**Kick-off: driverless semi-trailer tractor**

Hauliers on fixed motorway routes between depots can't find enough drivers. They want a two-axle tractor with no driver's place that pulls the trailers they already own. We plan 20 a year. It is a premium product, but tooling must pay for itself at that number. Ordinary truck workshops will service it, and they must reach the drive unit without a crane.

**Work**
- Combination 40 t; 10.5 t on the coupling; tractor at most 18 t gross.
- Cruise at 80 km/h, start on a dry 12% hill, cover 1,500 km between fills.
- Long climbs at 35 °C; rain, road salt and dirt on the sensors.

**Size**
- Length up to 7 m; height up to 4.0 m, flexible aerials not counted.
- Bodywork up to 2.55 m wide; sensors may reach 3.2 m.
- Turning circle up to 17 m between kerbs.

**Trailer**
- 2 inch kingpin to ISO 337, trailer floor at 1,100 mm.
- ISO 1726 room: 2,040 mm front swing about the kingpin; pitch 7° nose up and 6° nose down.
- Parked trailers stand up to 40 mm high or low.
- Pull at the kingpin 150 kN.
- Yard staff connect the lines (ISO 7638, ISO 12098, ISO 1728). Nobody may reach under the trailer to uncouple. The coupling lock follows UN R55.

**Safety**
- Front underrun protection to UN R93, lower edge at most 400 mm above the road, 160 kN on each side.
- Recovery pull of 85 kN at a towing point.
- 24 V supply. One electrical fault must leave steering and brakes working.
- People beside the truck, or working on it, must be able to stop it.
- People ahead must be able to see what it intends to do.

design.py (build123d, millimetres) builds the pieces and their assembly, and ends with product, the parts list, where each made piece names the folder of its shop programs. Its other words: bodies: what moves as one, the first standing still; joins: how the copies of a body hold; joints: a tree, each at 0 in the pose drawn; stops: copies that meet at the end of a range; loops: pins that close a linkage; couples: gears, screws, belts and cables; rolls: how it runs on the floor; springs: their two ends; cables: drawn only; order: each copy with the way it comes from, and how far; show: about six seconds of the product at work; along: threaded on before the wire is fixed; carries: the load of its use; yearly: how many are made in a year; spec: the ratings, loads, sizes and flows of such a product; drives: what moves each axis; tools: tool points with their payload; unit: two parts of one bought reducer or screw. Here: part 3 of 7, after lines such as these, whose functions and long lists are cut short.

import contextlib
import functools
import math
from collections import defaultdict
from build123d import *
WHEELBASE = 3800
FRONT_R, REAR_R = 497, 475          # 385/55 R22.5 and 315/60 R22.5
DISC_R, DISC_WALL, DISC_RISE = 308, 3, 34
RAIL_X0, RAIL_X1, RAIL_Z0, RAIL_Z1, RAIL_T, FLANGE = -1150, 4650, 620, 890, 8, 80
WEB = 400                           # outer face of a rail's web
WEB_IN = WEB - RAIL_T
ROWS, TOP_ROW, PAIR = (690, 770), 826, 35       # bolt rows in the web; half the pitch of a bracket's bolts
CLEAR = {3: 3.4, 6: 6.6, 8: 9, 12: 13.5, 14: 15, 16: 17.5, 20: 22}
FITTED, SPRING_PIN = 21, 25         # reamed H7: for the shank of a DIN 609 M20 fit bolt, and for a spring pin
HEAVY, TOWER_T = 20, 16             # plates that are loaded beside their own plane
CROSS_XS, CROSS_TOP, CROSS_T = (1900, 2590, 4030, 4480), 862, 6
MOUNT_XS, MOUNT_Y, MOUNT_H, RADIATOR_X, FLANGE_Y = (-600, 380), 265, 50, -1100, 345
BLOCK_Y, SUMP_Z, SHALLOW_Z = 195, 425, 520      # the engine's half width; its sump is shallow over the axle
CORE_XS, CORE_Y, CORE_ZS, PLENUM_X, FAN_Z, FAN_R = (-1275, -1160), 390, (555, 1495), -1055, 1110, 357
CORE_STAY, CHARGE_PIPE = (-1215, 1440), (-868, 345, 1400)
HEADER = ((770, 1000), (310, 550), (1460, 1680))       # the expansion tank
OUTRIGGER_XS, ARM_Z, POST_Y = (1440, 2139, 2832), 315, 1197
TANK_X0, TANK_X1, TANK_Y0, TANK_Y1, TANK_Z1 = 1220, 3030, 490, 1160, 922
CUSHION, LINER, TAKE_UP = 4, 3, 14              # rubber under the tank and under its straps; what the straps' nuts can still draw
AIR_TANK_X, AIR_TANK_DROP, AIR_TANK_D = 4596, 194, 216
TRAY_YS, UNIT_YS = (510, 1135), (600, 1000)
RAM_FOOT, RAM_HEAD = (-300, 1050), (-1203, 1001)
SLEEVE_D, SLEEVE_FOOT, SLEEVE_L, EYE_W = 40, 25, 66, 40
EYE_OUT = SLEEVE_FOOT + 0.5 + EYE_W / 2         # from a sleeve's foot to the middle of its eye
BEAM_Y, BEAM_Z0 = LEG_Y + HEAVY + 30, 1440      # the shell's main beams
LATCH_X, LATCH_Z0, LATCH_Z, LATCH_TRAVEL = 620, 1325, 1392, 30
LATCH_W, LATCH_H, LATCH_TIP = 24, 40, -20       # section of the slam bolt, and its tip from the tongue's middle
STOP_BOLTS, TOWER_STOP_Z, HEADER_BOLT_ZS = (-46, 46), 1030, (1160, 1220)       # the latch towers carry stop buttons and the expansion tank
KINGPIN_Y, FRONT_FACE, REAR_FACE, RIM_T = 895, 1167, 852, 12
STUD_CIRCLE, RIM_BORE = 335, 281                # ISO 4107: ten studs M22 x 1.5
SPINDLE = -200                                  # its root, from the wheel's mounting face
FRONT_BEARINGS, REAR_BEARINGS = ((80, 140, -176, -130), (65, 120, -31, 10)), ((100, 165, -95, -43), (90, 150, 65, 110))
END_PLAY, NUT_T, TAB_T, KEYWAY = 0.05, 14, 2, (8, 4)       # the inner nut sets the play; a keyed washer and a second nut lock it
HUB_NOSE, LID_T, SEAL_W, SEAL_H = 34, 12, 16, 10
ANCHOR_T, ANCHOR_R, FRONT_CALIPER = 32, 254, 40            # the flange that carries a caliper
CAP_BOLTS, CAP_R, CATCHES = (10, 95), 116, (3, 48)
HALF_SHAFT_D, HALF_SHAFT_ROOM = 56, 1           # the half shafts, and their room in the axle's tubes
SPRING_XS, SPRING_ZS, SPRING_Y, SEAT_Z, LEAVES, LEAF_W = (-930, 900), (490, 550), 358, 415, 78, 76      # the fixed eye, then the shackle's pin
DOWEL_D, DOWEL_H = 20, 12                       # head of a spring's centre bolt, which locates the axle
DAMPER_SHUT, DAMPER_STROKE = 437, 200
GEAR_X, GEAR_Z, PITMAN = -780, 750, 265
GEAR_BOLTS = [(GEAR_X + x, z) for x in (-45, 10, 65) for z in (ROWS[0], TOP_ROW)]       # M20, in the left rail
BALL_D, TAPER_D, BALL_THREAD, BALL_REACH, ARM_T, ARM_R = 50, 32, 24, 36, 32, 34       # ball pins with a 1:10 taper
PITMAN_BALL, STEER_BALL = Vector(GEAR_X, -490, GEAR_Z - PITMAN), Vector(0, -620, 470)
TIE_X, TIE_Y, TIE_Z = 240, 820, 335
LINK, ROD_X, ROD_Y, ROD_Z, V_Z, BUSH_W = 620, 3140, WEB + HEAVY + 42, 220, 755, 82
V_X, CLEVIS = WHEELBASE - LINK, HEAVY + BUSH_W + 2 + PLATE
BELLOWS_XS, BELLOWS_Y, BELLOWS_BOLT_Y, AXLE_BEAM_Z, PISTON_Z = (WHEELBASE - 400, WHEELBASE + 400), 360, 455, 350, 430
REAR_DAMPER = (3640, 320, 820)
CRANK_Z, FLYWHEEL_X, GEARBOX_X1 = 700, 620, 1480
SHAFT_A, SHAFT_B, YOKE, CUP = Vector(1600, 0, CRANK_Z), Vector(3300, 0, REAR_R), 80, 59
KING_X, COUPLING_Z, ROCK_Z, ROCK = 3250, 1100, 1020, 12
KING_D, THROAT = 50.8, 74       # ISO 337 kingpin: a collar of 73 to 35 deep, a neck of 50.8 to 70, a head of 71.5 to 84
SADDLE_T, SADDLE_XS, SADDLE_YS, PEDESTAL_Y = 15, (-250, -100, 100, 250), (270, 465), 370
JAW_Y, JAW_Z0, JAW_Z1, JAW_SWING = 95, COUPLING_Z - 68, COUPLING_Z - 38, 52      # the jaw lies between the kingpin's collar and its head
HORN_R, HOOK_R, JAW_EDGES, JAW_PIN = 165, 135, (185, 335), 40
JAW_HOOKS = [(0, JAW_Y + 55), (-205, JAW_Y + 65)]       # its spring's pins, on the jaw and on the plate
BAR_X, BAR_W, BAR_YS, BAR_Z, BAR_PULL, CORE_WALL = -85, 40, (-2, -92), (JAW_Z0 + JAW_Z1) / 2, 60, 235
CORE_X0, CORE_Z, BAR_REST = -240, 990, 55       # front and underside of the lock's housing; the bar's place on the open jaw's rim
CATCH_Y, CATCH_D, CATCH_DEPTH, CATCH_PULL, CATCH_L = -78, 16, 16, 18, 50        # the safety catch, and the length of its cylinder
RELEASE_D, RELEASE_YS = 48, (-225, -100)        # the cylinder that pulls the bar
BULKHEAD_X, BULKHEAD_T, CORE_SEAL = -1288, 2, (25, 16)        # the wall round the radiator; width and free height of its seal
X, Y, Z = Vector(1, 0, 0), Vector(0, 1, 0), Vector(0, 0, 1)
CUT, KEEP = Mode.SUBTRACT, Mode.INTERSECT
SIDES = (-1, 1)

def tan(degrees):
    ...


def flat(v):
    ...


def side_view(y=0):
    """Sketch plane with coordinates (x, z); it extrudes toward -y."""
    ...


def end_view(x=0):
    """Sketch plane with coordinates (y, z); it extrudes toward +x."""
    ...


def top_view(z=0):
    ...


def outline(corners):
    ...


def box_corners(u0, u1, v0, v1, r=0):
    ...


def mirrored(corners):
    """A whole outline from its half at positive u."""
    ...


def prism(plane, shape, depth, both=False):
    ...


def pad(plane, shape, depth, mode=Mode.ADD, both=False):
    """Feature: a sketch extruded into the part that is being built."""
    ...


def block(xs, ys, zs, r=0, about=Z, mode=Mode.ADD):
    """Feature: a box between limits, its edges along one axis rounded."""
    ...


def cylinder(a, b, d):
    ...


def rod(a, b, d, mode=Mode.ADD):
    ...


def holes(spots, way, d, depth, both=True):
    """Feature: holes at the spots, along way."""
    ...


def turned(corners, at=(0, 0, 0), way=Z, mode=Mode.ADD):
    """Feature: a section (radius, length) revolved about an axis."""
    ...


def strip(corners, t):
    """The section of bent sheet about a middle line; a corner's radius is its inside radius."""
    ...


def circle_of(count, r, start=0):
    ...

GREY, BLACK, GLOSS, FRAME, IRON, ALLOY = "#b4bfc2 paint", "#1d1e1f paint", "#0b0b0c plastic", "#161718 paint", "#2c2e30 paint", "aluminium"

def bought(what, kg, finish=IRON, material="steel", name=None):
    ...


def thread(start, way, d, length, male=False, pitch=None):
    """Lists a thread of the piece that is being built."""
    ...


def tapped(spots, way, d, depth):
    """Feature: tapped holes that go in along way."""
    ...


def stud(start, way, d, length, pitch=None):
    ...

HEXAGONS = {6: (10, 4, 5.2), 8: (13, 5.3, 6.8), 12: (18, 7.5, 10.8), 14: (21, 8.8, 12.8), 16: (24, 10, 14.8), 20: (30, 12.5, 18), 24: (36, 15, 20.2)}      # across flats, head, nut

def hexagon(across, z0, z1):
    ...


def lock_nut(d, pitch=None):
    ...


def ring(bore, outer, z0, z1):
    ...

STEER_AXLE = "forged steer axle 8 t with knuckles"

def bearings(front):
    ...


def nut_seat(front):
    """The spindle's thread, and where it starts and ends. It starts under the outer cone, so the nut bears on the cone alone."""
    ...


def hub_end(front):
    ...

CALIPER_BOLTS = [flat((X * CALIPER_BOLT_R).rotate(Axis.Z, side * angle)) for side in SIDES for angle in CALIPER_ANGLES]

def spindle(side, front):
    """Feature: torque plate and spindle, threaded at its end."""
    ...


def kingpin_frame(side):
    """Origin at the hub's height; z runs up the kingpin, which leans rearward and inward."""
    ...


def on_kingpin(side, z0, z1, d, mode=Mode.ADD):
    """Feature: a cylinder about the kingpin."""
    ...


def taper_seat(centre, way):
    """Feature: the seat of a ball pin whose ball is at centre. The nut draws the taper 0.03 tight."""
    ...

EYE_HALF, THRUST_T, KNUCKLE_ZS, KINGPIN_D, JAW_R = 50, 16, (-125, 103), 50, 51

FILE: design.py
def knuckle(side):
    frame, end = kingpin_frame(side), Vector(TIE_X, side * TIE_Y, TIE_Z)
    with BuildPart() as p:
        for z0, z1 in ((KNUCKLE_ZS[0], -EYE_HALF - THRUST_T), (EYE_HALF + 0.3, KNUCKLE_ZS[1])):
            on_kingpin(side, z0, z1, 100)
            pad(frame.offset(z0), box_corners(-42, 42, *sorted((0, side * 90))), z1 - z0)
        root = frame.from_local_coords((0, 0, KNUCKLE_ZS[0] + ARM_T / 2))
        way = Vector(*flat(end - root))
        arm = [(0, -36), (0.7 * way.length, -10, 60), (way.length - 22, -ARM_R, 30), (way.length + ARM_R, -ARM_R, 30), (way.length + ARM_R, ARM_R, 30), (0, 36)]      # hollowed for the beam at full lock
        pad(Plane((*flat(root), TIE_Z + BALL_REACH), x_dir=way), [(u, side * v, *r) for u, v, *r in arm], ARM_T)
        taper_seat(end, Z)
        if side < 0:        # the steering arm is cranked down over the beam
            y, z = STEER_BALL.Y, STEER_BALL.Z + BALL_REACH
            pad(end_view(), [(-KINGPIN_Y, 560), (-815, 560, 30), (y - 70, z, 30), (y, z), (y, z + ARM_T), (y - 60, z + ARM_T, 30), (-805, 594, 30), (-KINGPIN_Y, 594)], ARM_R - 4, both=True)
            rod((0, y, z), (0, y, z + ARM_T), 2 * ARM_R)
            taper_seat(STEER_BALL, Z)
        block((-400, 400), (0, side * (FRONT_FACE + SPINDLE - 5)), (0, 1000), mode=KEEP)
        spindle(side, True)
        jaw = [(-120, -JAW_R), (JAW_R, -JAW_R, JAW_R - 1), (JAW_R, JAW_R, JAW_R - 1), (-120, JAW_R)]       # round the beam's eye; the thrust bearing slides in from the front
        pad(frame.offset(-EYE_HALF - THRUST_T), jaw, 2 * EYE_HALF + THRUST_T + 0.3, CUT)
        on_kingpin(side, -150, 150, KINGPIN_D + 0.06, CUT)
    return p.part


@bought(STEER_AXLE, 45)
def make_knuckle_left():
    return knuckle(-1)


@bought(STEER_AXLE, 42)
def make_knuckle_right():
    return knuckle(1)


@bought("kingpin 50 x 228, hardened and ground", 3.5, "steel")
def make_kingpin():
    (foot, head), r = KNUCKLE_ZS, KINGPIN_D / 2
    with BuildPart() as p:
        turned([(0, foot), (r - 1, foot), (r, foot + 1), (r, head + 0.2), (32, head + 0.2), (32, head + 6), (0, head + 6)])
    return p.part


@bought("kingpin thrust roller bearing 50 x 85 x 16", 0.4, "steel")
def make_thrust_bearing():
    return ring(KINGPIN_D + 0.1, 85, 0.05 - EYE_HALF - THRUST_T, -EYE_HALF)


STEERING_LINK = "steering link with two booted ball joints"


def socket(centre, way):
    """Feature: the housing of a ball joint whose pin points along way."""
    turned([(0, -32), (31, -32, 6), (38, -12), (38, 13), (0, 13)], centre, way)


def steering_rod(ends, d):
    with BuildPart() as p:
        rod(ends[0][0] - ends[0][1] * 4, ends[1][0] - ends[1][1] * 4, d - 10)
        run = (ends[1][0] - ends[0][0]).normalized()
        rod(ends[0][0] + run * 120, ends[1][0] - run * 120, d)
        for centre, way in ends:
            socket(centre, way)
            add(Solid.make_sphere(BALL_D / 2 + 0.05, Plane(centre, z_dir=way)), mode=CUT)
    return p.part


@bought(STEERING_LINK, 7)
def make_drag_link():
    return steering_rod([(PITMAN_BALL, -Y), (STEER_BALL, Z)], 42)


@bought(STEERING_LINK, 13)
def make_tie_rod():
    return steering_rod([(Vector(TIE_X, side * TIE_Y, TIE_Z), Z) for side in SIDES], 42)


@bought(STEERING_LINK, 1, "steel")
def make_ball_pin():
    """The gear's peak of 7 kNm puts 26 kN on the ball: 300 MPa where the taper enters the arm. The taper ends 2 short of the arm's far face, so the nut draws it home."""
    end = BALL_REACH + ARM_T - 2
    with BuildPart() as p:
        Sphere(BALL_D / 2)
        turned([(0, 0), (TAPER_D / 2 - 1, 0), (TAPER_D / 2 - 1, BALL_D / 2), (TAPER_D / 2, BALL_REACH), (TAPER_D / 2 - (end - BALL_REACH) / 20, end), (0, end)])
        stud((0, 0, end), Z, BALL_THREAD, 33, 1.5)
    return p.part


@bought("self-locking hexagon nut M24 x 1.5, class 10, to ISO 10512", 0.13, "zinc steel")
def make_ball_pin_nut():
    return lock_nut(BALL_THREAD, 1.5)


STEERING_GEAR = "hydraulic ball steering gear 20:1, 7 kNm, with dual-winding 24 V motor, pitman arm and two angle sensors"


@bought(STEERING_GEAR, 46)
def make_steering_gear():
    face = PITMAN_BALL.Y - BALL_REACH + 1
    with BuildPart() as p:
        block((GEAR_X - 68, GEAR_X + 100), (-WEB, -WEB - 36), (665, TOP_ROW + 24), 18, Y)
        rod((GEAR_X, -WEB - 30, GEAR_Z), (GEAR_X, face, GEAR_Z), 136)
        block((GEAR_X - 68, GEAR_X + 140), (-WEB - 30, -WEB - 122), (615, 810), 24, X)
        turned([(0, 140), (45, 140), (45, 150), (60, 150), (60, 285, 10), (0, 285)], (GEAR_X, -WEB - 82, GEAR_Z), X)
        holes([(GEAR_X, face, GEAR_Z)], Y, 58.1, 80)
        tapped([(x, -WEB, z) for x, z in GEAR_BOLTS], -Y, 20, 38)
    return p.part


@bought(STEERING_GEAR, 7)
def make_pitman_arm():
    face = PITMAN_BALL.Y - BALL_REACH
    with BuildPart() as p:
        pad(side_view(face), [(GEAR_X - ARM_R + 2, PITMAN_BALL.Z - ARM_R, 28), (GEAR_X + ARM_R - 2, PITMAN_BALL.Z - ARM_R, 28), (GEAR_X + 54, GEAR_Z + 52, 45), (GEAR_X - 54, GEAR_Z + 52, 45)], ARM_T)
        rod((GEAR_X, face, GEAR_Z), (GEAR_X, face + 80.9, GEAR_Z), 58)
        taper_seat(PITMAN_BALL, -Y)
    return p.part


@bought("parabolic leaf spring 1830 x 76, three leaves, 300 N/mm, with centre bolt, bronze bushes and shackle", 62, material="spring steel")
def make_leaf_spring():
    """Drawn at its loaded height, 100 flatter than when free. The eyes are chamfered, and have 0.5 each side in their forks."""
    (front, rear), (eye_z, pin_z), top, half = SPRING_XS, SPRING_ZS, SEAT_Z + LEAVES, BUSH_W / 2 + 0.5
    with BuildPart() as p:
        pad(side_view(), [(front, eye_z - 37), (-230, SEAT_Z, 1200), (230, SEAT_Z, 1200), (rear, pin_z - 90), (rear + 22, pin_z - 90), (rear + 22, pin_z),
                          (rear - 22, pin_z), (rear - 22, pin_z - 66), (200, top), (-200, top), (front, eye_z - 13)], LEAF_W / 2, both=True)
        for x, z in zip(SPRING_XS, SPRING_ZS):
            turned([(0, -half), (33, -half), (38, 3 - half), (38, half - 3), (33, half), (0, half)], (x, 0, z), Y)
            holes([(x, 0, z)], Y, SPRING_PIN + 0.1, 60)
        rod((0, 0, SEAT_Z - DOWEL_H), (0, 0, SEAT_Z), DOWEL_D - 0.2)
        hexagon(HEXAGONS[12][0], top, top + 14)
    return p.part


@bought("spring pin 25 x 115 with M20 end, case-hardened and ground f7, drilled for grease", 0.6, "steel")
def make_spring_pin():
    """Its ground shank fills both cheeks of the fork and the bush between them."""
    r, shank = (SPRING_PIN - 0.03) / 2, CLEVIS - 1
    with BuildPart() as p:
        hexagon(36, 0, 10)
        turned([(0, 0), (r, 0), (r, 1 - shank), (r - 1, -shank), (0, -shank)])
        stud((0, 0, -shank), -Z, 20, 33)
        holes([(0, 0, 10)], -Z, 8, 10, both=False)
        thread((0, 0, 10), -Z, 8, 10, pitch=1)
        holes([(0, 0, 0)], Z, 4, shank / 2 + 6)
        holes([(0, 0, -shank / 2 - 2)], X, 3, SPRING_PIN, both=False)
    return p.part


def eye(x, d=64):
    """Feature: an eye for a pivot sleeve, on a strut along x."""
    rod((x, -EYE_W / 2, 0), (x, EYE_W / 2, 0), d)
    holes([(x, 0, 0)], Y, SLEEVE_D, 40)


# ================================================================ hubs, brakes and wheels
def hub(front):
    (_, large, _, inner_face), (_, small, outer_face, _) = bearings(front)
    inner, outer, end = (large - 0.06) / 2, (small - 0.06) / 2, hub_end(front)       # the bearing cups are pressed in
    neck, pilot = large / 2 + 25, RIM_BORE / 2 - 0.1
    with BuildPart() as p:
        turned([(inner, SPINDLE + 4), (neck, SPINDLE + 4), (neck, -185), (215, -185), (215, -140), (neck, -140), (neck - 3, -60), (120, -20), (190, -20), (190, 0), (pilot, 0),
                (pilot, 26), (CAP_R, 26), (CAP_R, end), (outer, end), (outer, outer_face), (small / 2 - 8, outer_face), (small / 2 - 8, inner_face), (inner, inner_face)])
        turned(box_corners(205, 216, -170, -155), mode=CUT)
        for x, y in circle_of(10, STUD_CIRCLE / 2):
            stud((x, y, 0), Z, 22, 56 - RIM_T * front, 1.5)
        tapped([(x, y, end) for x, y in circle_of(*CAP_BOLTS)], -Z, 16, 28)
    return p.part


@bought("truck hub with 430 mm vented brake disc, speed ring and ten studs", 52)
def make_hub():
    return hub(True)


@bought("drive axle hub for twin wheels, with 430 mm vented brake disc, speed ring and ten studs", 72)
def make_rear_hub():
    return hub(False)


@bought("taper roller bearing 33216, 80 x 140 x 46", 2.9, "steel")
def make_inner_wheel_bearing():
    return ring(*FRONT_BEARINGS[0])


@bought("taper roller bearing 33213, 65 x 120 x 41", 2, "steel")
def make_outer_wheel_bearing():
    return ring(*FRONT_BEARINGS[1])


@bought("taper roller bearing 33120, 100 x 165 x 52", 4.3, "steel")
def make_rear_inner_bearing():
    return ring(*REAR_BEARINGS[0])


@bought("taper roller bearing 33118, 90 x 150 x 45", 3.1, "steel")
def make_rear_outer_bearing():
    return ring(*REAR_BEARINGS[1])


def hub_seal(front):
    bore, outside, *_ = bearings(front)[0]
    return ring(bore + 2 * SEAL_H, outside, SPINDLE + 4, SPINDLE + 4 + SEAL_W)


@bought("cassette hub seal 100 x 140 x 16", 0.35, "black rubber")
def make_hub_seal():
    return hub_seal(True)


@bought("cassette hub seal 120 x 165 x 16", 0.45, "black rubber")
def make_rear_hub_seal():
    return hub_seal(False)


def spindle_nut(front):
    d = nut_seat(front)[0]
    with BuildPart() as p:
        hexagon(d + 20, 0, NUT_T)
        holes([(0, 0, 0)], Z, d, NUT_T)
        thread((0, 0, 0), Z, d, NUT_T, pitch=2)
    return p.part


@bought("spindle nut M60 x 2", 0.3, "steel")
def make_spindle_nut():
    return spindle_nut(True)


@bought("spindle nut M85 x 2", 0.45, "steel")
def make_rear_spindle_nut():
    return spindle_nut(False)


def tab_washer(front):
    """Its tab lies in the spindle's keyway. Once the play is set its rim is bent onto a flat of each nut; drawn flat"""
    d, (width, depth) = nut_seat(front)[0], KEYWAY
    with BuildPart() as p:
        add(ring(d + 0.5, d + 34, 0, TAB_T))
        block((d / 2 - depth + 0.5, d / 2 + 5), (0.2 - width / 2, width / 2 - 0.2), (0, TAB_T))
    return p.part


@bought("tab washer for a spindle M60", 0.07, "steel")
def make_tab_washer():
    return tab_washer(True)


@bought("tab washer for a spindle M85", 0.09, "steel")
def make_rear_tab_washer():
    return tab_washer(False)


def lid_bolts(front):
    return circle_of(*CAP_BOLTS)[::1 + front]


def hub_lid(front):
    z = hub_end(front)
    rod((0, 0, z), (0, 0, z + LID_T), 2 * CAP_R)
    holes([(x, y, z) for x, y in lid_bolts(front)], Z, CLEAR[16], 20)


@bought("hub cap with three tapped holes", 4.6)
def make_hub_cap():
    with BuildPart() as p:
        hub_lid(True)
        rod((0, 0, 56), (0, 0, 68), 130)
        tapped([(x, y, 68) for x, y in circle_of(*CATCHES)], -Z, 8, 16)
    return p.part


DISC_Z = 1224 - FRONT_FACE


@bought("ball stud M8 with bonded-on spring socket, pull-off 140 N", 0.07, "stainless steel", "stainless steel")
def make_disc_catch():
    """The wheel disc pulls off three of these for a wheel change. Ball and socket are drawn as one"""
    top = DISC_Z + DISC_RISE - 2.1 - 68
    with BuildPart() as p:
        hexagon(14, 0, 5)
        turned([(0, 5), (5, 5), (5, 8), (11, 10), (11, top - 2), (22, top - 2), (22, top), (0, top)])
        stud((0, 0, 0), -Z, 8, 11)
    return p.part


def caliper(end):
    with BuildPart() as p:
        block((122, 260), (-205, 205), (SPINDLE, -108), 25)
        rod((0, 0, SPINDLE), (0, 0, -100), 2 * ANCHOR_R, KEEP)
        rod((0, 0, -186), (0, 0, -139), 434, CUT)
        turned([(0, SPINDLE), (45, SPINDLE), (45, -260), (65, -275), (65, -320), (69, -320), (69, -332), (65, -332), (65, end, 20), (0, end)], (175, 0, 0))
        tapped([(*spot, SPINDLE) for spot in CALIPER_BOLTS], Z, 20, 40)
    return p.part


@bought("air disc brake caliper for 430 mm discs, with service chamber, wear and wheel speed sensors", 36)
def make_front_caliper():
    return caliper(-375)


@bought("air disc brake caliper for 430 mm discs, with service and parking spring chambers, wear and wheel speed sensors", 42)
def make_rear_caliper():
    return caliper(-470)


SIPES = 72
FRONT_RIM, REAR_RIM = (-120, 149), (-163, 114.5)        # middle from the mounting face; half the width between the flanges. The twins stand 350 apart


def rim(middle, half):
    a, b, seat = middle - half, middle + half, 571.5 / 2
    foot = min(b - 30, -25)
    with BuildPart() as p:
        turned([(298, a - 11), (298, a), (seat, a), (seat, a + 35), (268, a + 55), (268, b - 55), (seat, b - 35), (seat, b), (298, b), (298, b + 11), (seat - 6, b + 6),
                (seat - 6, b - 32), (262, b - 52), (262, a + 52), (seat - 6, a + 32), (seat - 6, a - 6)])
        turned([(RIM_BORE / 2, 0), (198, 0), (256, foot - 24), (266, foot - 24), (266, foot - 14), (204, RIM_T), (RIM_BORE / 2, RIM_T)])
        holes([(x, y, 0) for x, y in circle_of(10, STUD_CIRCLE / 2)], Z, 26, 20)
    return p.part


def tyre(middle, half, width, r, shoulder):
    """shoulder: the side that has the tread's notches."""
    w, seat = width / 2, 571.5 / 2
    rings = [spot for at in (368, r - 72) for spot in ((w, at - 4), (w - 2, at), (w, at + 4))]
    side = [(half - 22, seat), (half, seat), (half, 300), (w, 345, 60), *rings, (w, r - 55, 40), (w - 22, r, 18)]
    grooves = [spot for z in (0.52 * w, 0.18 * w) for spot in ((z + 6, r), (z + 4, r - 12), (z - 4, r - 12), (z - 6, r))]
    inside = [(w - 45, r - 32, 30), (w - 18, 350, 40), (half - 22, 305)]
    outer = side + grooves
    with BuildPart() as p:
        loop = [*outer, *((-c[0], *c[1:]) for c in outer[::-1]), *((-c[0], *c[1:]) for c in inside[::-1]), *inside]
        turned([(c[1], middle + c[0], *c[2:]) for c in loop])
        notch = prism(side_view(), box_corners(r - 22, r + 1, middle + shoulder * (w - 34), middle + shoulder * w), 4, both=True)
        add([Rot(Z=360 * (k + 0.5) / SIPES) * notch for k in range(SIPES)], mode=CUT)
    return p.part


FRONT_WHEEL, REAR_WHEEL = "steel wheel 22.5 x 11.75 with tyre 385/55 R22.5", "steel wheel 22.5 x 9.00 with tyre 315/60 R22.5"


@bought(FRONT_WHEEL, 42)
def make_front_rim():
    return rim(*FRONT_RIM)


@bought(REAR_WHEEL, 38)
def make_rear_rim():
    return rim(*REAR_RIM)


@bought(FRONT_WHEEL, 70, "black rubber", "rubber")
def make_front_tyre():
    return tyre(*FRONT_RIM, 385, FRONT_R, 1)


@bought(REAR_WHEEL, 56, "black rubber", "rubber")
def make_rear_tyre():
    return tyre(*REAR_RIM, 313, REAR_R, -1)


@bought("flanged wheel nut M22 x 1.5", 0.15, "zinc steel")
def make_wheel_nut():
    with BuildPart() as p:
        rod((0, 0, 0), (0, 0, 7), 46)
        hexagon(32, 7, 27)
        holes([(0, 0, 0)], Z, 22, 30)
        thread((0, 0, 0), Z, 22, 27, pitch=1.5)
    return p.part


# ================================================================ rear axle and its suspension
DRIVE_AXLE = "hypoid drive axle 13 t, reducer 2.7:1 with differential"
AXLE = Vector(WHEELBASE, 0, REAR_R)
PINION_X = SHAFT_B.X + YOKE


@bought(DRIVE_AXLE, 300)
def make_axle_housing():
    neck, end, bore = PINION_X + 45, REAR_FACE + SPINDLE - ANCHOR_T, HALF_SHAFT_D / 2 + HALF_SHAFT_ROOM
    with BuildPart() as p:
        turned([(0, -end), (70, -end), (70, -300, 100), (215, -115, 110), (215, 115, 110), (70, 300, 100), (70, end), (0, end)], AXLE, Y)
        turned([(0, neck), (75, neck), (85, neck + 90), (150, WHEELBASE - 130), (0, WHEELBASE - 130)], (0, 0, REAR_R), X)
        for side in SIDES:
            spindle(side, False)
            block((BELLOWS_XS[0], BELLOWS_XS[1]), (side * 320, side * WEB), (AXLE_BEAM_Z - 60, AXLE_BEAM_Z))
            block((WHEELBASE - 75, WHEELBASE + 75), (side * 320, side * WEB), (AXLE_BEAM_Z, REAR_R))
            for x in BELLOWS_XS:
                rod((x, side * BELLOWS_Y, AXLE_BEAM_Z - 14), (x, side * BELLOWS_Y, AXLE_BEAM_Z), 170)
                rod((x, side * BELLOWS_Y, AXLE_BEAM_Z - 60), (x, side * BELLOWS_Y, AXLE_BEAM_Z), 80)
                holes([(x, side * BELLOWS_Y, AXLE_BEAM_Z)], Z, CLEAR[16], 70)
            block((ROD_X + LINK - 45, ROD_X + LINK + 60), (side * WEB, side * (ROD_Y + 54)), (ROD_Z - 42, AXLE_BEAM_Z + 70), 30, Y)
            block((ROD_X + LINK - 60, ROD_X + LINK + 70), (side * (ROD_Y - 42), side * (ROD_Y + 42)), (ROD_Z - 50, ROD_Z + 70), mode=CUT)
            block((WHEELBASE - 45, WHEELBASE + 45), (side * 42, side * 54), (REAR_R + 190, V_Z + 40), 30, Y)
            tapped([(REAR_DAMPER[0], side * WEB, REAR_DAMPER[1])], Y * -side, 20, 40)
        holes([(ROD_X + LINK, 0, ROD_Z), (WHEELBASE, 0, V_Z)], Y, FITTED, 520)
        turned([(0, -1000), (bore, -1000), (bore, -125), (190, -100), (190, 100), (bore, 125), (bore, 1000), (0, 1000)], AXLE, Y, CUT)
        turned([(0, neck), (35.05, neck), (35.05, WHEELBASE - 215), (62, WHEELBASE - 215), (62, WHEELBASE - 100), (0, WHEELBASE - 100)], (0, 0, REAR_R), X, CUT)
    return p.part


@bought(DRIVE_AXLE, 85, "steel")
def make_differential():
    """Case and crown wheel."""
    bore, nose = HALF_SHAFT_D / 2, HALF_SHAFT_D / 2 + HALF_SHAFT_ROOM
    with BuildPart() as p:
        turned([(bore, -124.9), (nose, -124.9), (90, -100), (90, -88), (182, -88), (182, -55.5), (115, -40.5), (95, -40.5), (95, 60), (60, 110), (nose, 124.9), (bore, 124.9)], AXLE, Y)
    return p.part


def companion_flange(x, way, z):
    """Feature: a flange T180 to ISO 12667, its face at x looking along way. The cross serrations that carry the torque are not drawn"""
    rod((x, 0, z), Vector(x, 0, z) - way * 22, 180)
    tapped([(x, u, z + v) for u, v in circle_of(4, 75, 45)], -way, 14, 22)


@bought(DRIVE_AXLE, 22, "steel")
def make_pinion():
    with BuildPart() as p:
        companion_flange(PINION_X, -X, REAR_R)
        turned([(0, PINION_X + 22), (50, PINION_X + 22), (50, PINION_X + 44.9), (35, PINION_X + 44.9), (35, WHEELBASE - 214.9), (55, WHEELBASE - 214.9), (55, WHEELBASE - 182),
                (40, WHEELBASE - 115), (0, WHEELBASE - 115)], (0, 0, REAR_R), X)
    return p.part


@bought(DRIVE_AXLE, 21, "steel")
def make_half_shaft():
    with BuildPart() as p:
        hub_lid(False)
        rod((0, 0, hub_end(False)), (0, 0, 30 - REAR_FACE), HALF_SHAFT_D - 0.1)
    return p.part


@bought("stabiliser link: two torque rods, 620 between bushes, joined by an anti-roll tube", 34)
def make_lower_link():
    """The V-link holds the axle sideways, so each eye has 1 of room on both sides for the scatter of frame, axle and link."""
    with BuildPart() as p:
        rod((140, -ROD_Y - 36, 0), (140, ROD_Y + 36, 0), 64)
        for y in (-ROD_Y, ROD_Y):
            rod((0, y, 0), (LINK, y, 0), 50)
            for x in (0, LINK):
                rod((x, y - BUSH_W / 2, 0), (x, y + BUSH_W / 2, 0), 84)
        holes([(0, 0, 0), (LINK, 0, 0)], Y, FITTED + 0.1, ROD_Y + 60)
    return p.part


@bought("V-link with three bushes", 26, name="V-link")
def make_v_link():
    y = WEB_IN - EYE_OUT
    with BuildPart() as p:
        pad(top_view(-22), [(0, y - 18), (60, y - 18, 40), (LINK - 165, 0, 20), (60, 18 - y, 40), (0, 18 - y), (0, -y - 18), (85, -y - 18, 60), (LINK - 100, -25, 60), (LINK, -25),
                            (LINK, 25), (LINK - 100, 25, 60), (85, y + 18, 60), (0, y + 18)], 44)
        rod((LINK, -BUSH_W / 2 - 0.8, 0), (LINK, BUSH_W / 2 + 0.8, 0), 84)
        holes([(LINK, 0, 0)], Y, FITTED + 0.1, 60)
        for side in SIDES:
            rod((0, side * y - EYE_W / 2, 0), (0, side * y + EYE_W / 2, 0), 76)
            holes([(0, side * y, 0)], Y, SLEEVE_D, 30)
    return p.part


AIR_SPRING = "rolling-lobe air spring actuator 270 with inner bump stop, 30 kN at 7 bar"


@bought(AIR_SPRING, 3.5)
def make_air_spring_top():
    with BuildPart() as p:
        rod((0, 0, RAIL_Z0 - 24), (0, 0, RAIL_Z0), 236)
        tapped([(dx, BELLOWS_BOLT_Y - BELLOWS_Y, RAIL_Z0) for dx in (-PAIR, PAIR)], -Z, 12, 22)
    return p.part


@bought(AIR_SPRING, 3, "black rubber", "rubber")
def make_air_bellows():
    height = RAIL_Z0 - 24 - PISTON_Z
    with BuildPart() as p:
        turned([(70, 0), (135, 0, 40), (135, height, 24), (70, height), (70, height - 7), (128, height - 7, 17), (128, 7, 33), (70, 7)])
    return p.part


@bought(AIR_SPRING, 3)
def make_air_spring_piston():
    with BuildPart() as p:
        turned([(0, AXLE_BEAM_Z), (85, AXLE_BEAM_Z), (78, AXLE_BEAM_Z + 30), (88, PISTON_Z), (0, PISTON_Z)])
        tapped([(0, 0, AXLE_BEAM_Z)], Z, 16, 32)
    return p.part


def barrel(length, d, bore):
    with BuildPart() as p:
        turned([(0, 20), (16, 20), (16, 36), (d / 2, 42), (d / 2, length), (bore / 2 + 0.05, length), (bore / 2 + 0.05, 56), (0, 56)], way=X)
        eye(0)
    return p.part


def piston_rod(start, end, d):
    with BuildPart() as p:
        rod((start, 0, 0), (end - 20, 0, 0), d)
        eye(end)
    return p.part


RAM_L, PISTON = math.dist(RAM_FOOT, RAM_HEAD), (56, 76)       # the damper's piston, from the foot eye, when it is shut
RAM = "double-acting hydraulic tilt cylinder 50/32 x 650, 250 bar, with load-holding valves, both ports at its foot"


@bought("twin-tube damper with rebound stop, stroke 200", 4.5)
def make_damper_body():
    with BuildPart() as p:
        add(barrel(DAMPER_SHUT - 34, 64, 22))
        rod((PISTON[0], 0, 0), (PISTON[1] + DAMPER_STROKE, 0, 0), 45.1, CUT)
    return p.part


@bought("twin-tube damper with rebound stop, stroke 200", 1.5, "steel")
def make_damper_rod():
    with BuildPart() as p:
        add(piston_rod(PISTON[0], DAMPER_SHUT, 22))
        rod((PISTON[0], 0, 0), (PISTON[1], 0, 0), 45)
    return p.part


@bought(RAM, 9)
def make_ram_barrel():
    return barrel(RAM_L - 60, 62, 32)


@bought(RAM, 5.5, "chrome")
def make_ram_rod():
    return piston_rod(60, RAM_L, 32)


LATCH = "hydraulic cab latch actuator with slam bolt, rubber rest and switch, opens at 30 bar, shut by its spring"


@bought(LATCH, 5)
def make_latch_body():
    with BuildPart() as p:
        block((-75, 75), (BEAM_Y - 42, BEAM_Y + 42), (LATCH_Z0, LATCH_Z0 + 24), 10)
        for side in SIDES:
            block((-40, 40), (BEAM_Y + side * 8, BEAM_Y + side * 42), (LATCH_Z0, BEAM_Z0 - 0.1))
        mouth = mirrored([(8, BEAM_Z0 - 24), (15, BEAM_Z0 - 10), (15, BEAM_Z0)])       # leads the tongue in, and clears its weld
        pad(end_view(), [(BEAM_Y + u, z) for u, z in mouth], 40, CUT, both=True)
        block((-24, 24), (BEAM_Y + 42, BEAM_Y + 125), (LATCH_Z - 30, LATCH_Z + 30), 10, Y)
        w, h = (LATCH_W + 0.1) / 2, (LATCH_H + 0.1) / 2
        block((-w, w), (BEAM_Y + LATCH_TIP, BEAM_Y + 60 + LATCH_TRAVEL), (LATCH_Z - h, LATCH_Z + h), mode=CUT)
        tapped([(dx, BEAM_Y, LATCH_Z0) for dx in (-55, 55)], Z, 12, 24)
    return p.part


@bought(LATCH, 0.5, "steel")
def make_latch_bolt():
    """The sinking tongue lands on its ramp, 38 degrees off upright, and pushes it back against its spring of 900 N.
    It springs into the tongue's window, and holds with its flat underside."""
    tip, z0, z1 = BEAM_Y + LATCH_TIP, LATCH_Z - LATCH_H / 2, LATCH_Z + LATCH_H / 2
    with BuildPart() as p:
        pad(end_view(), [(tip, z0), (BEAM_Y + 60, z0), (BEAM_Y + 60, z1), (tip + LATCH_TRAVEL, z1), (tip, z0 + 2)], LATCH_W / 2, both=True)
    return p.part


# ================================================================ engine and driveline
ENGINE = "inline six diesel engine 13 l, 350 kW, 2500 Nm, with 24 V 300 A alternator, compressor, steering pump and starter motor"
GEARBOX = "automated 12-speed gearbox 16:1 to 1:1 with dry clutch"
FOOT_Z, BELL_BOLTS = CROSS_TOP + MOUNT_H, circle_of(12, 265, 15)      # SAE 1 flywheel housing
CLUTCH_X, CLUTCH_BOLTS = 590, circle_of(12, 225)


def pipe(corners, d):
    """Feature: a rigid duct with elbows."""
    for a, b in zip(corners, corners[1:]):
        rod(a, b, d)
    add([Pos(elbow) * Solid.make_sphere(d / 2 + 4) for elbow in corners[1:-1]])


@bought(ENGINE, 930, "#24272a paint")
def make_engine():
    x0, x1 = -780, 470
    with BuildPart() as p:
        pad(end_view(x0), mirrored([(170, SUMP_Z, 30), (185, 600), (BLOCK_Y, 620), (BLOCK_Y, 860), (165, 960), (165, 1290), (185, 1290), (185, 1330), (150, 1330), (140, 1440, 40)]), x1 - x0)
        pad(side_view(), [(-280, SUMP_Z - 10), (-180, SHALLOW_Z, 40), (x1, SHALLOW_Z), (x1, SUMP_Z - 10)], BLOCK_Y, CUT, both=True)
        turned([(0, x1), (230, x1), (282, x1 + 50), (282, FLYWHEEL_X), (244, FLYWHEEL_X), (244, x1 + 70), (0, x1 + 70)], (0, 0, CRANK_Z), X)
        rod((x1 - 100, 0, CRANK_Z), (x1 + 70, 0, CRANK_Z), 120.1, CUT)
        rod((x0 - 70, 0, CRANK_Z), (x0, 0, CRANK_Z), 260)                           # damper
        rod((x0 - 120, 0, FAN_Z), (x0, 0, FAN_Z), 170)                              # fan drive
        rod((x0 - 70, -210, 925), (x0 + 80, -210, 925), 90)                         # steering pump
        pipe([(600, 150, 1225), (535, 150, 1225), (535, -280, 1350), (-760, -280, 1350), (-760, -280, 1090), (-260, -280, 1090)], 100)      # air to the turbocharger
        x, y, z = CHARGE_PIPE
        pipe([(-195, -290, 992), (-420, -290, 992), (-520, -356, 1040), (x, -356, 1040), (x, -y, z), (x - 48, -y, z)], 80)                 # charge air to the cooler
        pipe([(x - 48, y, z), (x, y, z), (x, 215, 1230), (x0 + 90, 215, 1230)], 80)                                                        # and back
        for x in range(x0 + 125, x1, 200):
            block((x - 80, x + 80), (-110, 110), (1430, 1470), 30)                  # rocker covers
            rod((x, -150, 1220), (x, -250, 1220), 60)
        rod((x0 + 90, -250, 1220), (x1 - 90, -250, 1220), 84)                       # exhaust manifold
        turned([(0, -150), (55, -150), (55, -110), (105, -100, 25), (105, -40, 25), (45, -25), (45, 25), (100, 40, 25), (100, 100, 25), (60, 110), (60, 170), (0, 170)], (-120, -280, 1090), X)
        block((x0 + 80, x1 - 80), (160, 270), (1170, 1290), 35, X)                  # intake manifold
        rod((x0 - 70, 245, 1060), (x0 + 130, 245, 1060), 170)                            # alternator
        block((-420, -60), (160, 225), (980, 1140), 12, Y)                          # engine controller
        rod((40, 240, 1050), (260, 240, 1050), 160)                                 # air compressor
        for x in MOUNT_XS:
            block((x - 42, x + 42), (-MOUNT_Y - 42, MOUNT_Y + 42), (FOOT_Z, FOOT_Z + 25), 20)
            holes([(x, side * MOUNT_Y, FOOT_Z) for side in SIDES], Z, CLEAR[16], 26)
        tapped([(FLYWHEEL_X, u, CRANK_Z + v) for u, v in BELL_BOLTS], -X, 12, 30)
    return p.part


@bought(ENGINE, 115, "steel")
def make_crankshaft():
    """Its rear journal and the flywheel, with the input shaft's pilot bearing."""
    with BuildPart() as p:
        turned([(0, 370.1), (60, 370.1), (60, 540.1), (238, 540.1), (238, CLUTCH_X), (25.05, CLUTCH_X), (25.05, 560), (0, 560)], (0, 0, CRANK_Z), X)
        tapped([(CLUTCH_X, u, CRANK_Z + v) for u, v in CLUTCH_BOLTS], -X, 8, 20)
    return p.part


@bought(GEARBOX, 35, "steel")
def make_clutch():
    """Its cover. The plate inside drives the input shaft, and is let go while the truck stands or changes gear."""
    with BuildPart() as p:
        turned([(25.05, CLUTCH_X), (238, CLUTCH_X), (238, CLUTCH_X + 6), (205, CLUTCH_X + 6), (190, FLYWHEEL_X - 1), (25.05, FLYWHEEL_X - 1)], (0, 0, CRANK_Z), X)
        holes([(CLUTCH_X, u, CRANK_Z + v) for u, v in CLUTCH_BOLTS], X, CLEAR[8], 10)
    return p.part


@bought(GEARBOX, 235, "#8c9196 paint", "aluminium")
def make_gearbox():
    x = FLYWHEEL_X
    with BuildPart() as p:
        turned([(0, x), (282, x), (282, x + 20), (246, x + 20), (215, x + 170), (0, x + 170)], (0, 0, CRANK_Z), X)
        block((x + 160, 1235), (-225, 225), (470, 900), 90, X)
        for rib in range(x + 220, 1220, 75):
            block((rib, rib + 12), (-237, 237), (458, 912), 100, X)
        turned([(0, 1235), (178, 1235), (165, GEARBOX_X1 - 60), (80, GEARBOX_X1), (0, GEARBOX_X1)], (0, 0, CRANK_Z), X)
        block((880, 1130), (-120, 120), (895, 985), 20)                             # shift actuator and its controller
        holes([(x, u, CRANK_Z + v) for u, v in BELL_BOLTS], X, CLEAR[12], 21)
        turned([(0, x), (25.05, x), (25.05, 1000), (60, 1000), (60, 1081), (35.05, 1081), (35.05, GEARBOX_X1), (0, GEARBOX_X1)], (0, 0, CRANK_Z), X, CUT)
    return p.part


@bought(GEARBOX, 10, "steel")
def make_input_shaft():
    with BuildPart() as p:
        turned([(0, 565), (25, 565), (25, 1000.1), (58, 1000.1), (58, 1040), (0, 1040)], (0, 0, CRANK_Z), X)
    return p.part


@bought(GEARBOX, 30, "steel")
def make_output_shaft():
    face = SHAFT_A.X - YOKE
    with BuildPart() as p:
        companion_flange(face, X, CRANK_Z)
        turned([(0, 1040.5), (58, 1040.5), (58, 1080.9), (35, 1080.9), (35, GEARBOX_X1 + 0.1), (50, GEARBOX_X1 + 0.1), (50, face - 22), (0, face - 22)], (0, 0, CRANK_Z), X)
    return p.part


SHAFT, SHAFT_L = "propeller shaft 17 kNm with two universal joints and a slip spline", (SHAFT_B - SHAFT_A).length

def fork(way, foot):
    """Feature: two ears on the axis way, reaching from x = foot to the cross at the origin."""
    sign = math.copysign(1, foot)
    for side in SIDES:
        plane = Plane(way * side * CUP, x_dir=X, z_dir=way)
        pad(plane, [(foot, -32), (foot, 32), (-32 * sign, 32, 30), (-32 * sign, -32, 30)], 11, both=True)
    holes([(0, 0, 0)], way, 36, 75)


@bought(SHAFT, 5)
def make_flange_yoke():
    with BuildPart() as p:
        rod((-YOKE, 0, 0), (14 - YOKE, 0, 0), 180)
        fork(Y, 14 - YOKE)
        holes([(-YOKE, u, v) for u, v in circle_of(4, 75, 45)], X, CLEAR[14], 15)
    return p.part


@bought(SHAFT, 3, "steel")
def make_joint_cross():
    with BuildPart() as p:
        block((-22, 22), (-28, 28), (-28, 28), 10, X)
        for way in (Y, Z):
            turned([(0, -70), (17.95, -70), (17.95, -47.9), (21, -47.9), (21, 47.9), (17.95, 47.9), (17.95, 70), (0, 70)], way=way)
    return p.part


def spline_bar(start, length, across_flats, mode=Mode.ADD):
    """Feature: the slip spline, drawn as a hexagon"""
    pad(end_view(start), circle_of(6, across_flats / math.sqrt(3)), length, mode)


@bought(SHAFT, 32)
def make_shaft_tube():
    end = SHAFT_L - 190
    with BuildPart() as p:
        turned([(0, 62), (77, 62), (77, 78), (60, 110), (60, end - 330), (48, end - 300), (48, end), (0, end)], way=X)
        fork(Z, 62)
        spline_bar(end - 260, 260, 62.1, CUT)
    return p.part


@bought(SHAFT, 12)
def make_slip_yoke():
    with BuildPart() as p:
        turned([(0, -62), (77, -62), (77, -78), (45, -115), (0, -115)], way=X)
        fork(Z, -62)
        spline_bar(-400, 290, 62)
    return p.part


@bought("radiator and charge cooler 780 x 940, one behind the other, with plenum and 714 mm viscous fan", 105, "#45484b paint", "aluminium")
def make_radiator():
    """The fan is bolted to the engine's fan drive and turns with it; here it is drawn as one with the shroud"""
    (x0, x1), (z0, z1), seat, hub, ring_r = CORE_XS, CORE_ZS, RAIL_Z1 + MOUNT_H, (0, 0, FAN_Z), FAN_R + 12
    plenum = lambda wall: mirrored([(300 - wall, z0 + wall), (300 - wall, 1045 + wall), (CORE_Y - wall, 1045 + wall), (CORE_Y - wall, z1 - wall)])
    with BuildPart() as p:
        block(CORE_XS, (-CORE_Y, CORE_Y), CORE_ZS)
        for z in range(z0 + 50, z1 - 50, 50):
            block((x0, x0 + 10), (30 - CORE_Y, CORE_Y - 30), (z, z + 26), mode=CUT)
        pad(end_view(x1), plenum(0), PLENUM_X - x1)
        turned([(0, PLENUM_X - 4), (ring_r + 6, PLENUM_X - 4), (ring_r + 6, -925), (ring_r, -925), (ring_r, PLENUM_X), (0, PLENUM_X)], hub, X)
        pad(end_view(x1), plenum(4), PLENUM_X - 4 - x1, CUT)
        add(prism(end_view(x1), plenum(4), PLENUM_X - x1) & cylinder((x1, 0, FAN_Z), (0, 0, FAN_Z), 2 * ring_r), mode=CUT)
        turned([(0, x1), (20, x1), (20, -1030), (100, -1030), (100, -940), (85, -900), (0, -900)], hub, X)
        for k in range(9):
            pad(Plane((-985, 0, FAN_Z), x_dir=Y.rotate(Axis.X, 40 * k), z_dir=(X + Z * 0.5).rotate(Axis.X, 40 * k)), [(80, -30), (FAN_R - 5, -75, 30), (FAN_R - 5, 75, 30), (80, 30)], 4)
        for side in SIDES:
            block((x1, RADIATOR_X + 40), (side * 298, side * 387), (seat, seat + 25))
            holes([(RADIATOR_X, side * FLANGE_Y, seat)], Z, CLEAR[16], 26)
            tapped([(CORE_STAY[0], side * CORE_Y, CORE_STAY[1])], Y * -side, 8, 22)
    return p.part


@bought("EPDM sponge strip 25 x 16, 3340 long, self-adhesive", 0.2, "#303030 plastic", "foam")
def make_radiator_seal():
    """Round the core's front rim. The shell's bulkhead squeezes it to 11."""
    (z0, z1), (width, height) = CORE_ZS, CORE_SEAL
    with BuildPart() as p:
        block((CORE_XS[0] - height, CORE_XS[0]), (-CORE_Y, CORE_Y), CORE_ZS)
        block((CORE_XS[0] - height, CORE_XS[0]), (width - CORE_Y, CORE_Y - width), (z0 + width, z1 - width), mode=CUT)
    return p.part


@bought("coolant expansion tank 12 l with filler, 1 bar pressure cap, level switch and bracket, half full", 14, "#d8dadc plastic", "plastic")
def make_expansion_tank():
    """Stands behind the shell, its water 75 above the radiator's top, and is filled from the deck."""
    (x0, x1), ys, (z0, z1) = HEADER
    low, high = HEADER_BOLT_ZS[0] - 25, HEADER_BOLT_ZS[1] + 25
    with BuildPart() as p:
        block(*HEADER, 30, Y)
        turned([(0, 0), (28, 0), (28, 14), (36, 14), (36, 34, 6), (0, 34)], (x1 - 80, sum(ys) / 2, z1))
        pad(side_view(WEB + TOWER_T + 25), [(LATCH_X - 25, low, 10), (x0 + 10, low, 30), (x0 + 10, z0 - 60, 30), (x1 - 60, z0 - 20), (x1 - 60, z0), (x0 - 30, z0, 20),
                                            (x0 - 30, high, 20), (LATCH_X - 25, high, 10)], 25)
        tapped([(LATCH_X, WEB + TOWER_T, z) for z in HEADER_BOLT_ZS], Y, 12, 22)
    return p.part


# ================================================================ fifth wheel
COUPLING = "fifth wheel coupling 2 inch, 150 kN, with rubber-bushed friction pedestals, spring lock, safety catch, air release actuator, kingpin and lock sensors"


def pie(r, a0, a1):
    """A sector about the jaw's pivot."""
    spot = lambda a: Vector(0, JAW_Y) + Vector(r, 0).rotate(Axis.Z, a)
    return Face(Wire([Edge.make_line((0, JAW_Y), spot(a0)), Edge.make_three_point_arc(spot(a0), spot((a0 + a1) / 2), spot(a1)), Edge.make_line(spot(a1), (0, JAW_Y))]))


@bought(COUPLING, 112, "#202122 paint", "cast iron")
def make_coupling_plate():
    under, half, pocket, depth = ROCK_Z + 40, THROAT / 2, top_view(JAW_Z0 - 0.1), JAW_Z1 - JAW_Z0 + 0.2
    with BuildPart() as p:
        with BuildSketch(top_view(under)):
            Ellipse(295, 450)
            add(outline([(100, -370), (495, -295, 35), (495, 295, 35), (100, 370)]))       # the horns
        extrude(amount=COUPLING_Z - under)
        pad(side_view(), [(270, COUPLING_Z), (500, COUPLING_Z - 26), (500, COUPLING_Z)], 460, CUT, both=True)          # lead-in ramps
        block((CORE_X0, 175), (-CORE_WALL, CORE_WALL), (CORE_Z, under), 60)
        turned(box_corners(0, 150, COUPLING_Z - 8, COUPLING_Z), mode=CUT)
        turned(box_corners(232, 246, COUPLING_Z - 4, COUPLING_Z), mode=CUT)                                             # grease groove
        pad(top_view(980), [(0, -half), (150, -half), (500, -215), (500, 215), (150, half), (0, half)], 130, CUT)       # collar and head pass through the throat
        rod((0, 0, 980), (0, 0, COUPLING_Z), THROAT, CUT)
        for sweep_of_jaw in (pie(HORN_R + 1.5, JAW_EDGES[0], 265 + JAW_SWING), pie(HOOK_R + 1.5, 270, JAW_EDGES[1] + JAW_SWING), box_corners(-222, 0, JAW_Y + 20, JAW_Y + 82, 10)):
            pad(pocket, sweep_of_jaw, depth, CUT)
        rod((0, JAW_Y, JAW_Z0 - 0.1), (0, JAW_Y, JAW_Z1 + 0.1), 140, CUT)
        for spot, d in (((0, JAW_Y), JAW_PIN), (JAW_HOOKS[1], 8)):
            rod((*spot, JAW_Z0 - 1), (*spot, JAW_Z1 + 1), d)
        pad(pocket, box_corners(BAR_X - BAR_W / 2 - 0.1, BAR_X + BAR_W / 2 + 0.1, BAR_YS[1] - BAR_PULL, 0), depth, CUT)
        rod((BAR_X, 15 - CORE_WALL, BAR_Z), (BAR_X, BAR_YS[1], BAR_Z), 28, CUT)
        holes([(BAR_X, -CORE_WALL, BAR_Z)], Y, 14.2, 20)
        rod((CORE_X0, CATCH_Y, BAR_Z), (BAR_X, CATCH_Y, BAR_Z), CATCH_D + 0.1, CUT)
        for side in SIDES:
            for y in (PEDESTAL_Y - 62, PEDESTAL_Y + 40):
                block((-42, 42), (side * y, side * (y + 22)), (ROCK_Z - 40, under + 20), 35, Y)
            rod((0, side * (PEDESTAL_Y - 50), ROCK_Z), (0, side * (PEDESTAL_Y + 50), ROCK_Z), 44)
    return p.part


@bought(COUPLING, 16, "#202122 paint", "cast iron")
def make_pedestal():
    z0, ridge = RAIL_Z1 + SADDLE_T, ROCK_Z + 40 / math.cos(math.radians(ROCK))
    with BuildPart() as p:
        block((-130, 130), (SADDLE_YS[0] - 28, SADDLE_YS[1] + 28), (z0, z0 + 18), 25)
        pad(side_view(PEDESTAL_Y), mirrored([(125, z0 + 10), (70, ridge - 70 * tan(ROCK)), (0, ridge, 39.8)]), 39.9, both=True)
        holes([(0, PEDESTAL_Y, ROCK_Z)], Y, 44.05, 50)
        holes([(x, y, z0) for x in SADDLE_XS[1:3] for y in SADDLE_YS], Z, CLEAR[16], 20)
    return p.part


@bought(COUPLING, 6, "steel")
def make_coupling_jaw():
    """The entering kingpin strikes the horn ahead of the slot and turns the jaw shut: the hook then lies behind its neck and over its head, and the bar drops into the notch.
    While the jaw is open, the bar rests on its rim."""
    slot, notch = KING_D / 2 + 0.2, BAR_W / 2 + 0.2
    with BuildPart() as p:
        for sector in (pie(HORN_R, JAW_EDGES[0], 270), pie(HOOK_R, 270, JAW_EDGES[1])):
            pad(top_view(JAW_Z0), sector, JAW_Z1 - JAW_Z0)
        rod((0, JAW_Y, JAW_Z0), (0, JAW_Y, JAW_Z1), 2 * JAW_PIN)
        block((-12, 12), (JAW_Y, JAW_HOOKS[0][1] + 12), (JAW_Z0, JAW_Z0 + 6), 10)
        rod((*JAW_HOOKS[0], JAW_Z0), (*JAW_HOOKS[0], JAW_Z1), 8)
        holes([(0, JAW_Y, JAW_Z0)], Z, JAW_PIN + 0.1, 50)
        holes([(0, 0, JAW_Z0)], Z, 2 * slot, 50)
        block((-slot, slot), (-HORN_R, 0), (JAW_Z0, JAW_Z1), mode=CUT)
        block((BAR_X - notch, BAR_X + notch), (-HORN_R, BAR_YS[0] + 1), (JAW_Z0, JAW_Z1), mode=CUT)
    return p.part


RELEASE_Z, CATCH_TIP = CORE_Z - RELEASE_D / 2, BAR_X - BAR_W / 2 + CATCH_DEPTH


@bought(COUPLING, 2.8, "zinc steel")
def make_lock_bar():
    """Stands in the notch of the shut jaw, ahead of the throat. The release cylinder's rod pulls it to the left; its handle is for the workshop."""
    crank, zs = -CORE_WALL - 12, (BAR_Z - 7, BAR_Z + 7)
    with BuildPart() as p:
        block((BAR_X - BAR_W / 2, BAR_X + BAR_W / 2), BAR_YS, (JAW_Z0, JAW_Z1))
        holes([(CATCH_TIP, CATCH_Y, BAR_Z)], -X, CATCH_D + 1, BAR_W, both=False)
        rod((BAR_X, BAR_YS[1], BAR_Z), (BAR_X, crank, BAR_Z), 14)
        block((BAR_X - 14, BAR_X + 14), (-CORE_WALL, crank), (RELEASE_Z - 12, zs[1]), 4, Y)       # collar and arm
        rod((BAR_X, crank, RELEASE_Z), (BAR_X, RELEASE_YS[1] - 15, RELEASE_Z), 16)
        block((BAR_X - 75, BAR_X + 7), (crank, crank - 14), zs)
        block((BAR_X - 75, BAR_X - 61), (crank, -455), zs)
        block((BAR_X - 121, BAR_X - 15), (-450, -500), zs, 14)
        block((BAR_X - 109, BAR_X - 27), (-462, -488), zs, 8, mode=CUT)
    return p.part


@bought(COUPLING, 0.9, ALLOY, "aluminium")
def make_release_cylinder():
    """Single-acting, bore 40. It holds the bar out while the tractor draws away."""
    half = RELEASE_D / 2
    with BuildPart() as p:
        block((BAR_X - half, BAR_X + half), RELEASE_YS, (RELEASE_Z - half, CORE_Z), 8, Y)
        rod((BAR_X, RELEASE_YS[0], RELEASE_Z), (BAR_X, RELEASE_YS[1] - 10, RELEASE_Z), 16.1, CUT)
    return p.part


@bought(COUPLING, 0.35, "zinc steel")
def make_handle_catch():
    """The second lock, to UN R55: a plunger that springs into the shut bar by itself, and rides on its side while it is out.
    Air draws it back, or a hand on its knob."""
    end = CORE_X0 - CATCH_L
    with BuildPart() as p:
        turned([(0, end - 14), (12, end - 14, 3), (12, end - 8), (CATCH_D / 2, end - 6), (CATCH_D / 2, CATCH_TIP - 1), (CATCH_D / 2 - 1, CATCH_TIP), (0, CATCH_TIP)], (0, CATCH_Y, BAR_Z), X)
    return p.part


@bought(COUPLING, 0.4, ALLOY, "aluminium")
def make_catch_cylinder():
    """Single-acting, bore 25, with the catch's spring inside it."""
    with BuildPart() as p:
        block((CORE_X0 - CATCH_L, CORE_X0), (CATCH_Y - 20, CATCH_Y + 20), (BAR_Z - 27, BAR_Z + 13), 5, X)
        holes([(CORE_X0, CATCH_Y, BAR_Z)], X, CATCH_D + 0.1, CATCH_L)
    return p.part


@bought(COUPLING, 0.08, "steel", "spring steel")
def make_lock_spring():
    """Wire 3, 18 coils, 160 long when free: 120 N on the shut bar. Drawn as its envelope"""
    return ring(20, 26, 0, CORE_WALL - 15 + BAR_YS[1])


@bought(COUPLING, 0.12, "steel", "spring steel")
def make_jaw_spring():
    """Pulls the jaw open: wire 2.2, 140 between its eyes when free and 165 with the jaw open. Drawn as its envelope"""
    length = math.dist(*JAW_HOOKS)
    with BuildPart() as p:
        turned(box_corners(6.8, 9, 18, length - 18), way=X)
        for x, way in ((0, 1), (length, -1)):
            block((x - 8 * way, x + 20 * way), (-8, 8), (-1.1, 1.1), 5)
            holes([(x, 0, 0)], Z, 8.1, 5)
    return p.part


# ================================================================ tanks and chassis electrics
TANK_R, STRAP_YS, STRAP = 150, (TANK_Y0 - 8, TANK_Y1 + 8), "tank strap clamp with rubber liner and two M12 ends"


def over_tank(lift, t, z0):
    """The section of a band over the tank, its inner face lift above it."""
    y0, y1, z = TANK_Y0 - lift - t / 2, TANK_Y1 + lift + t / 2, TANK_Z1 + lift + t / 2
    return strip([(y0, z0), (y0, z, TANK_R + lift), (y1, z, TANK_R + lift), (y1, z0)], t)


@bought("aluminium fuel tank 690 l with vented filler and sender, filled", 625, "#c4c8cc paint", "aluminium")
def make_fuel_tank():
    with BuildPart() as p:
        block((TANK_X0, TANK_X1), (TANK_Y0, TANK_Y1), (ARM_Z + CUSHION, TANK_Z1), TANK_R, X)
        fillet(p.faces().filter_by(Axis.X).edges(), 90)
        for x in (x + dx for x in OUTRIGGER_XS for dx in (-44, 44)):        # beads beside each strap keep it from sliding
            pad(end_view(x), over_tank(-2, 8, ARM_Z + 170), 7, both=True)
        turned([(0, 0), (55, 0), (55, 62), (66, 62), (66, 88, 12), (0, 92)], (2325, 900, TANK_Z1))
        turned([(0, 0), (95, 0), (90, 12), (45, 14), (45, 40, 8), (0, 40)], (2504, 900, TANK_Z1))
        for x in (-32, 32):     # the sender's unions
            rod((2504 + x, 900, TANK_Z1), (2504 + x, 900, TANK_Z1 + 52), 20)
    return p.part


@bought(STRAP, 3.5, "stainless steel")
def make_tank_strap():
    foot = ARM_Z + TAKE_UP
    with BuildPart() as p:
        pad(end_view(), over_tank(LINER, 3, foot + 20), 35, both=True)
        for y in STRAP_YS:
            block((-35, 35), (y - 8, y + 8), (foot, foot + 40))
            stud((0, y, foot), -Z, 12, 78 + TAKE_UP)
    return p.part


@bought(STRAP, 0.4, "black rubber", "rubber")
def make_strap_liner():
    with BuildPart() as p:
        pad(end_view(), over_tank(-0.4, LINER + 0.4, ARM_Z + 170), 35, both=True)
    return p.part


@bought("rubber strip 40 x 4, 370 long", 0.07, "black rubber", "rubber")
def make_tank_cushion():
    with BuildPart() as p:
        block((-20, 20), (TANK_Y0 + TANK_R, TANK_Y1 - TANK_R), (ARM_Z, ARM_Z + CUSHION))
    return p.part


@bought("aluminium air tank 40 l, 12.5 bar, with feet", 9, "#b9bec2 paint", "aluminium")
def make_air_tank():
    r = AIR_TANK_D / 2
    with BuildPart() as p:
        turned([(0, -610), (14, -610), (14, -600), (r, -580, 45), (r, 580, 45), (14, 600), (14, 610), (0, 610)], (0, 0, -AIR_TANK_DROP), Y)
        for side in SIDES:
            turned(box_corners(r - 10, r + 2, side * 545, side * 553, 1.5), (0, 0, -AIR_TANK_DROP), Y)       # the end caps' seams
            turned(box_corners(r - 10, r + 2, side * FLANGE_Y - 22, side * FLANGE_Y + 22), (0, 0, -AIR_TANK_DROP), Y)       # straps
            pad(side_view(side * FLANGE_Y), mirrored([(95, 40 - AIR_TANK_DROP), (30, 0)]), 22, both=True)
        tapped([(0, side * FLANGE_Y, 0) for side in SIDES], -Z, 12, 28)
    return p.part


def tray_feet(ys=UNIT_YS):
    tapped([(0, -y, 0) for y in ys], Z, 12, 25)
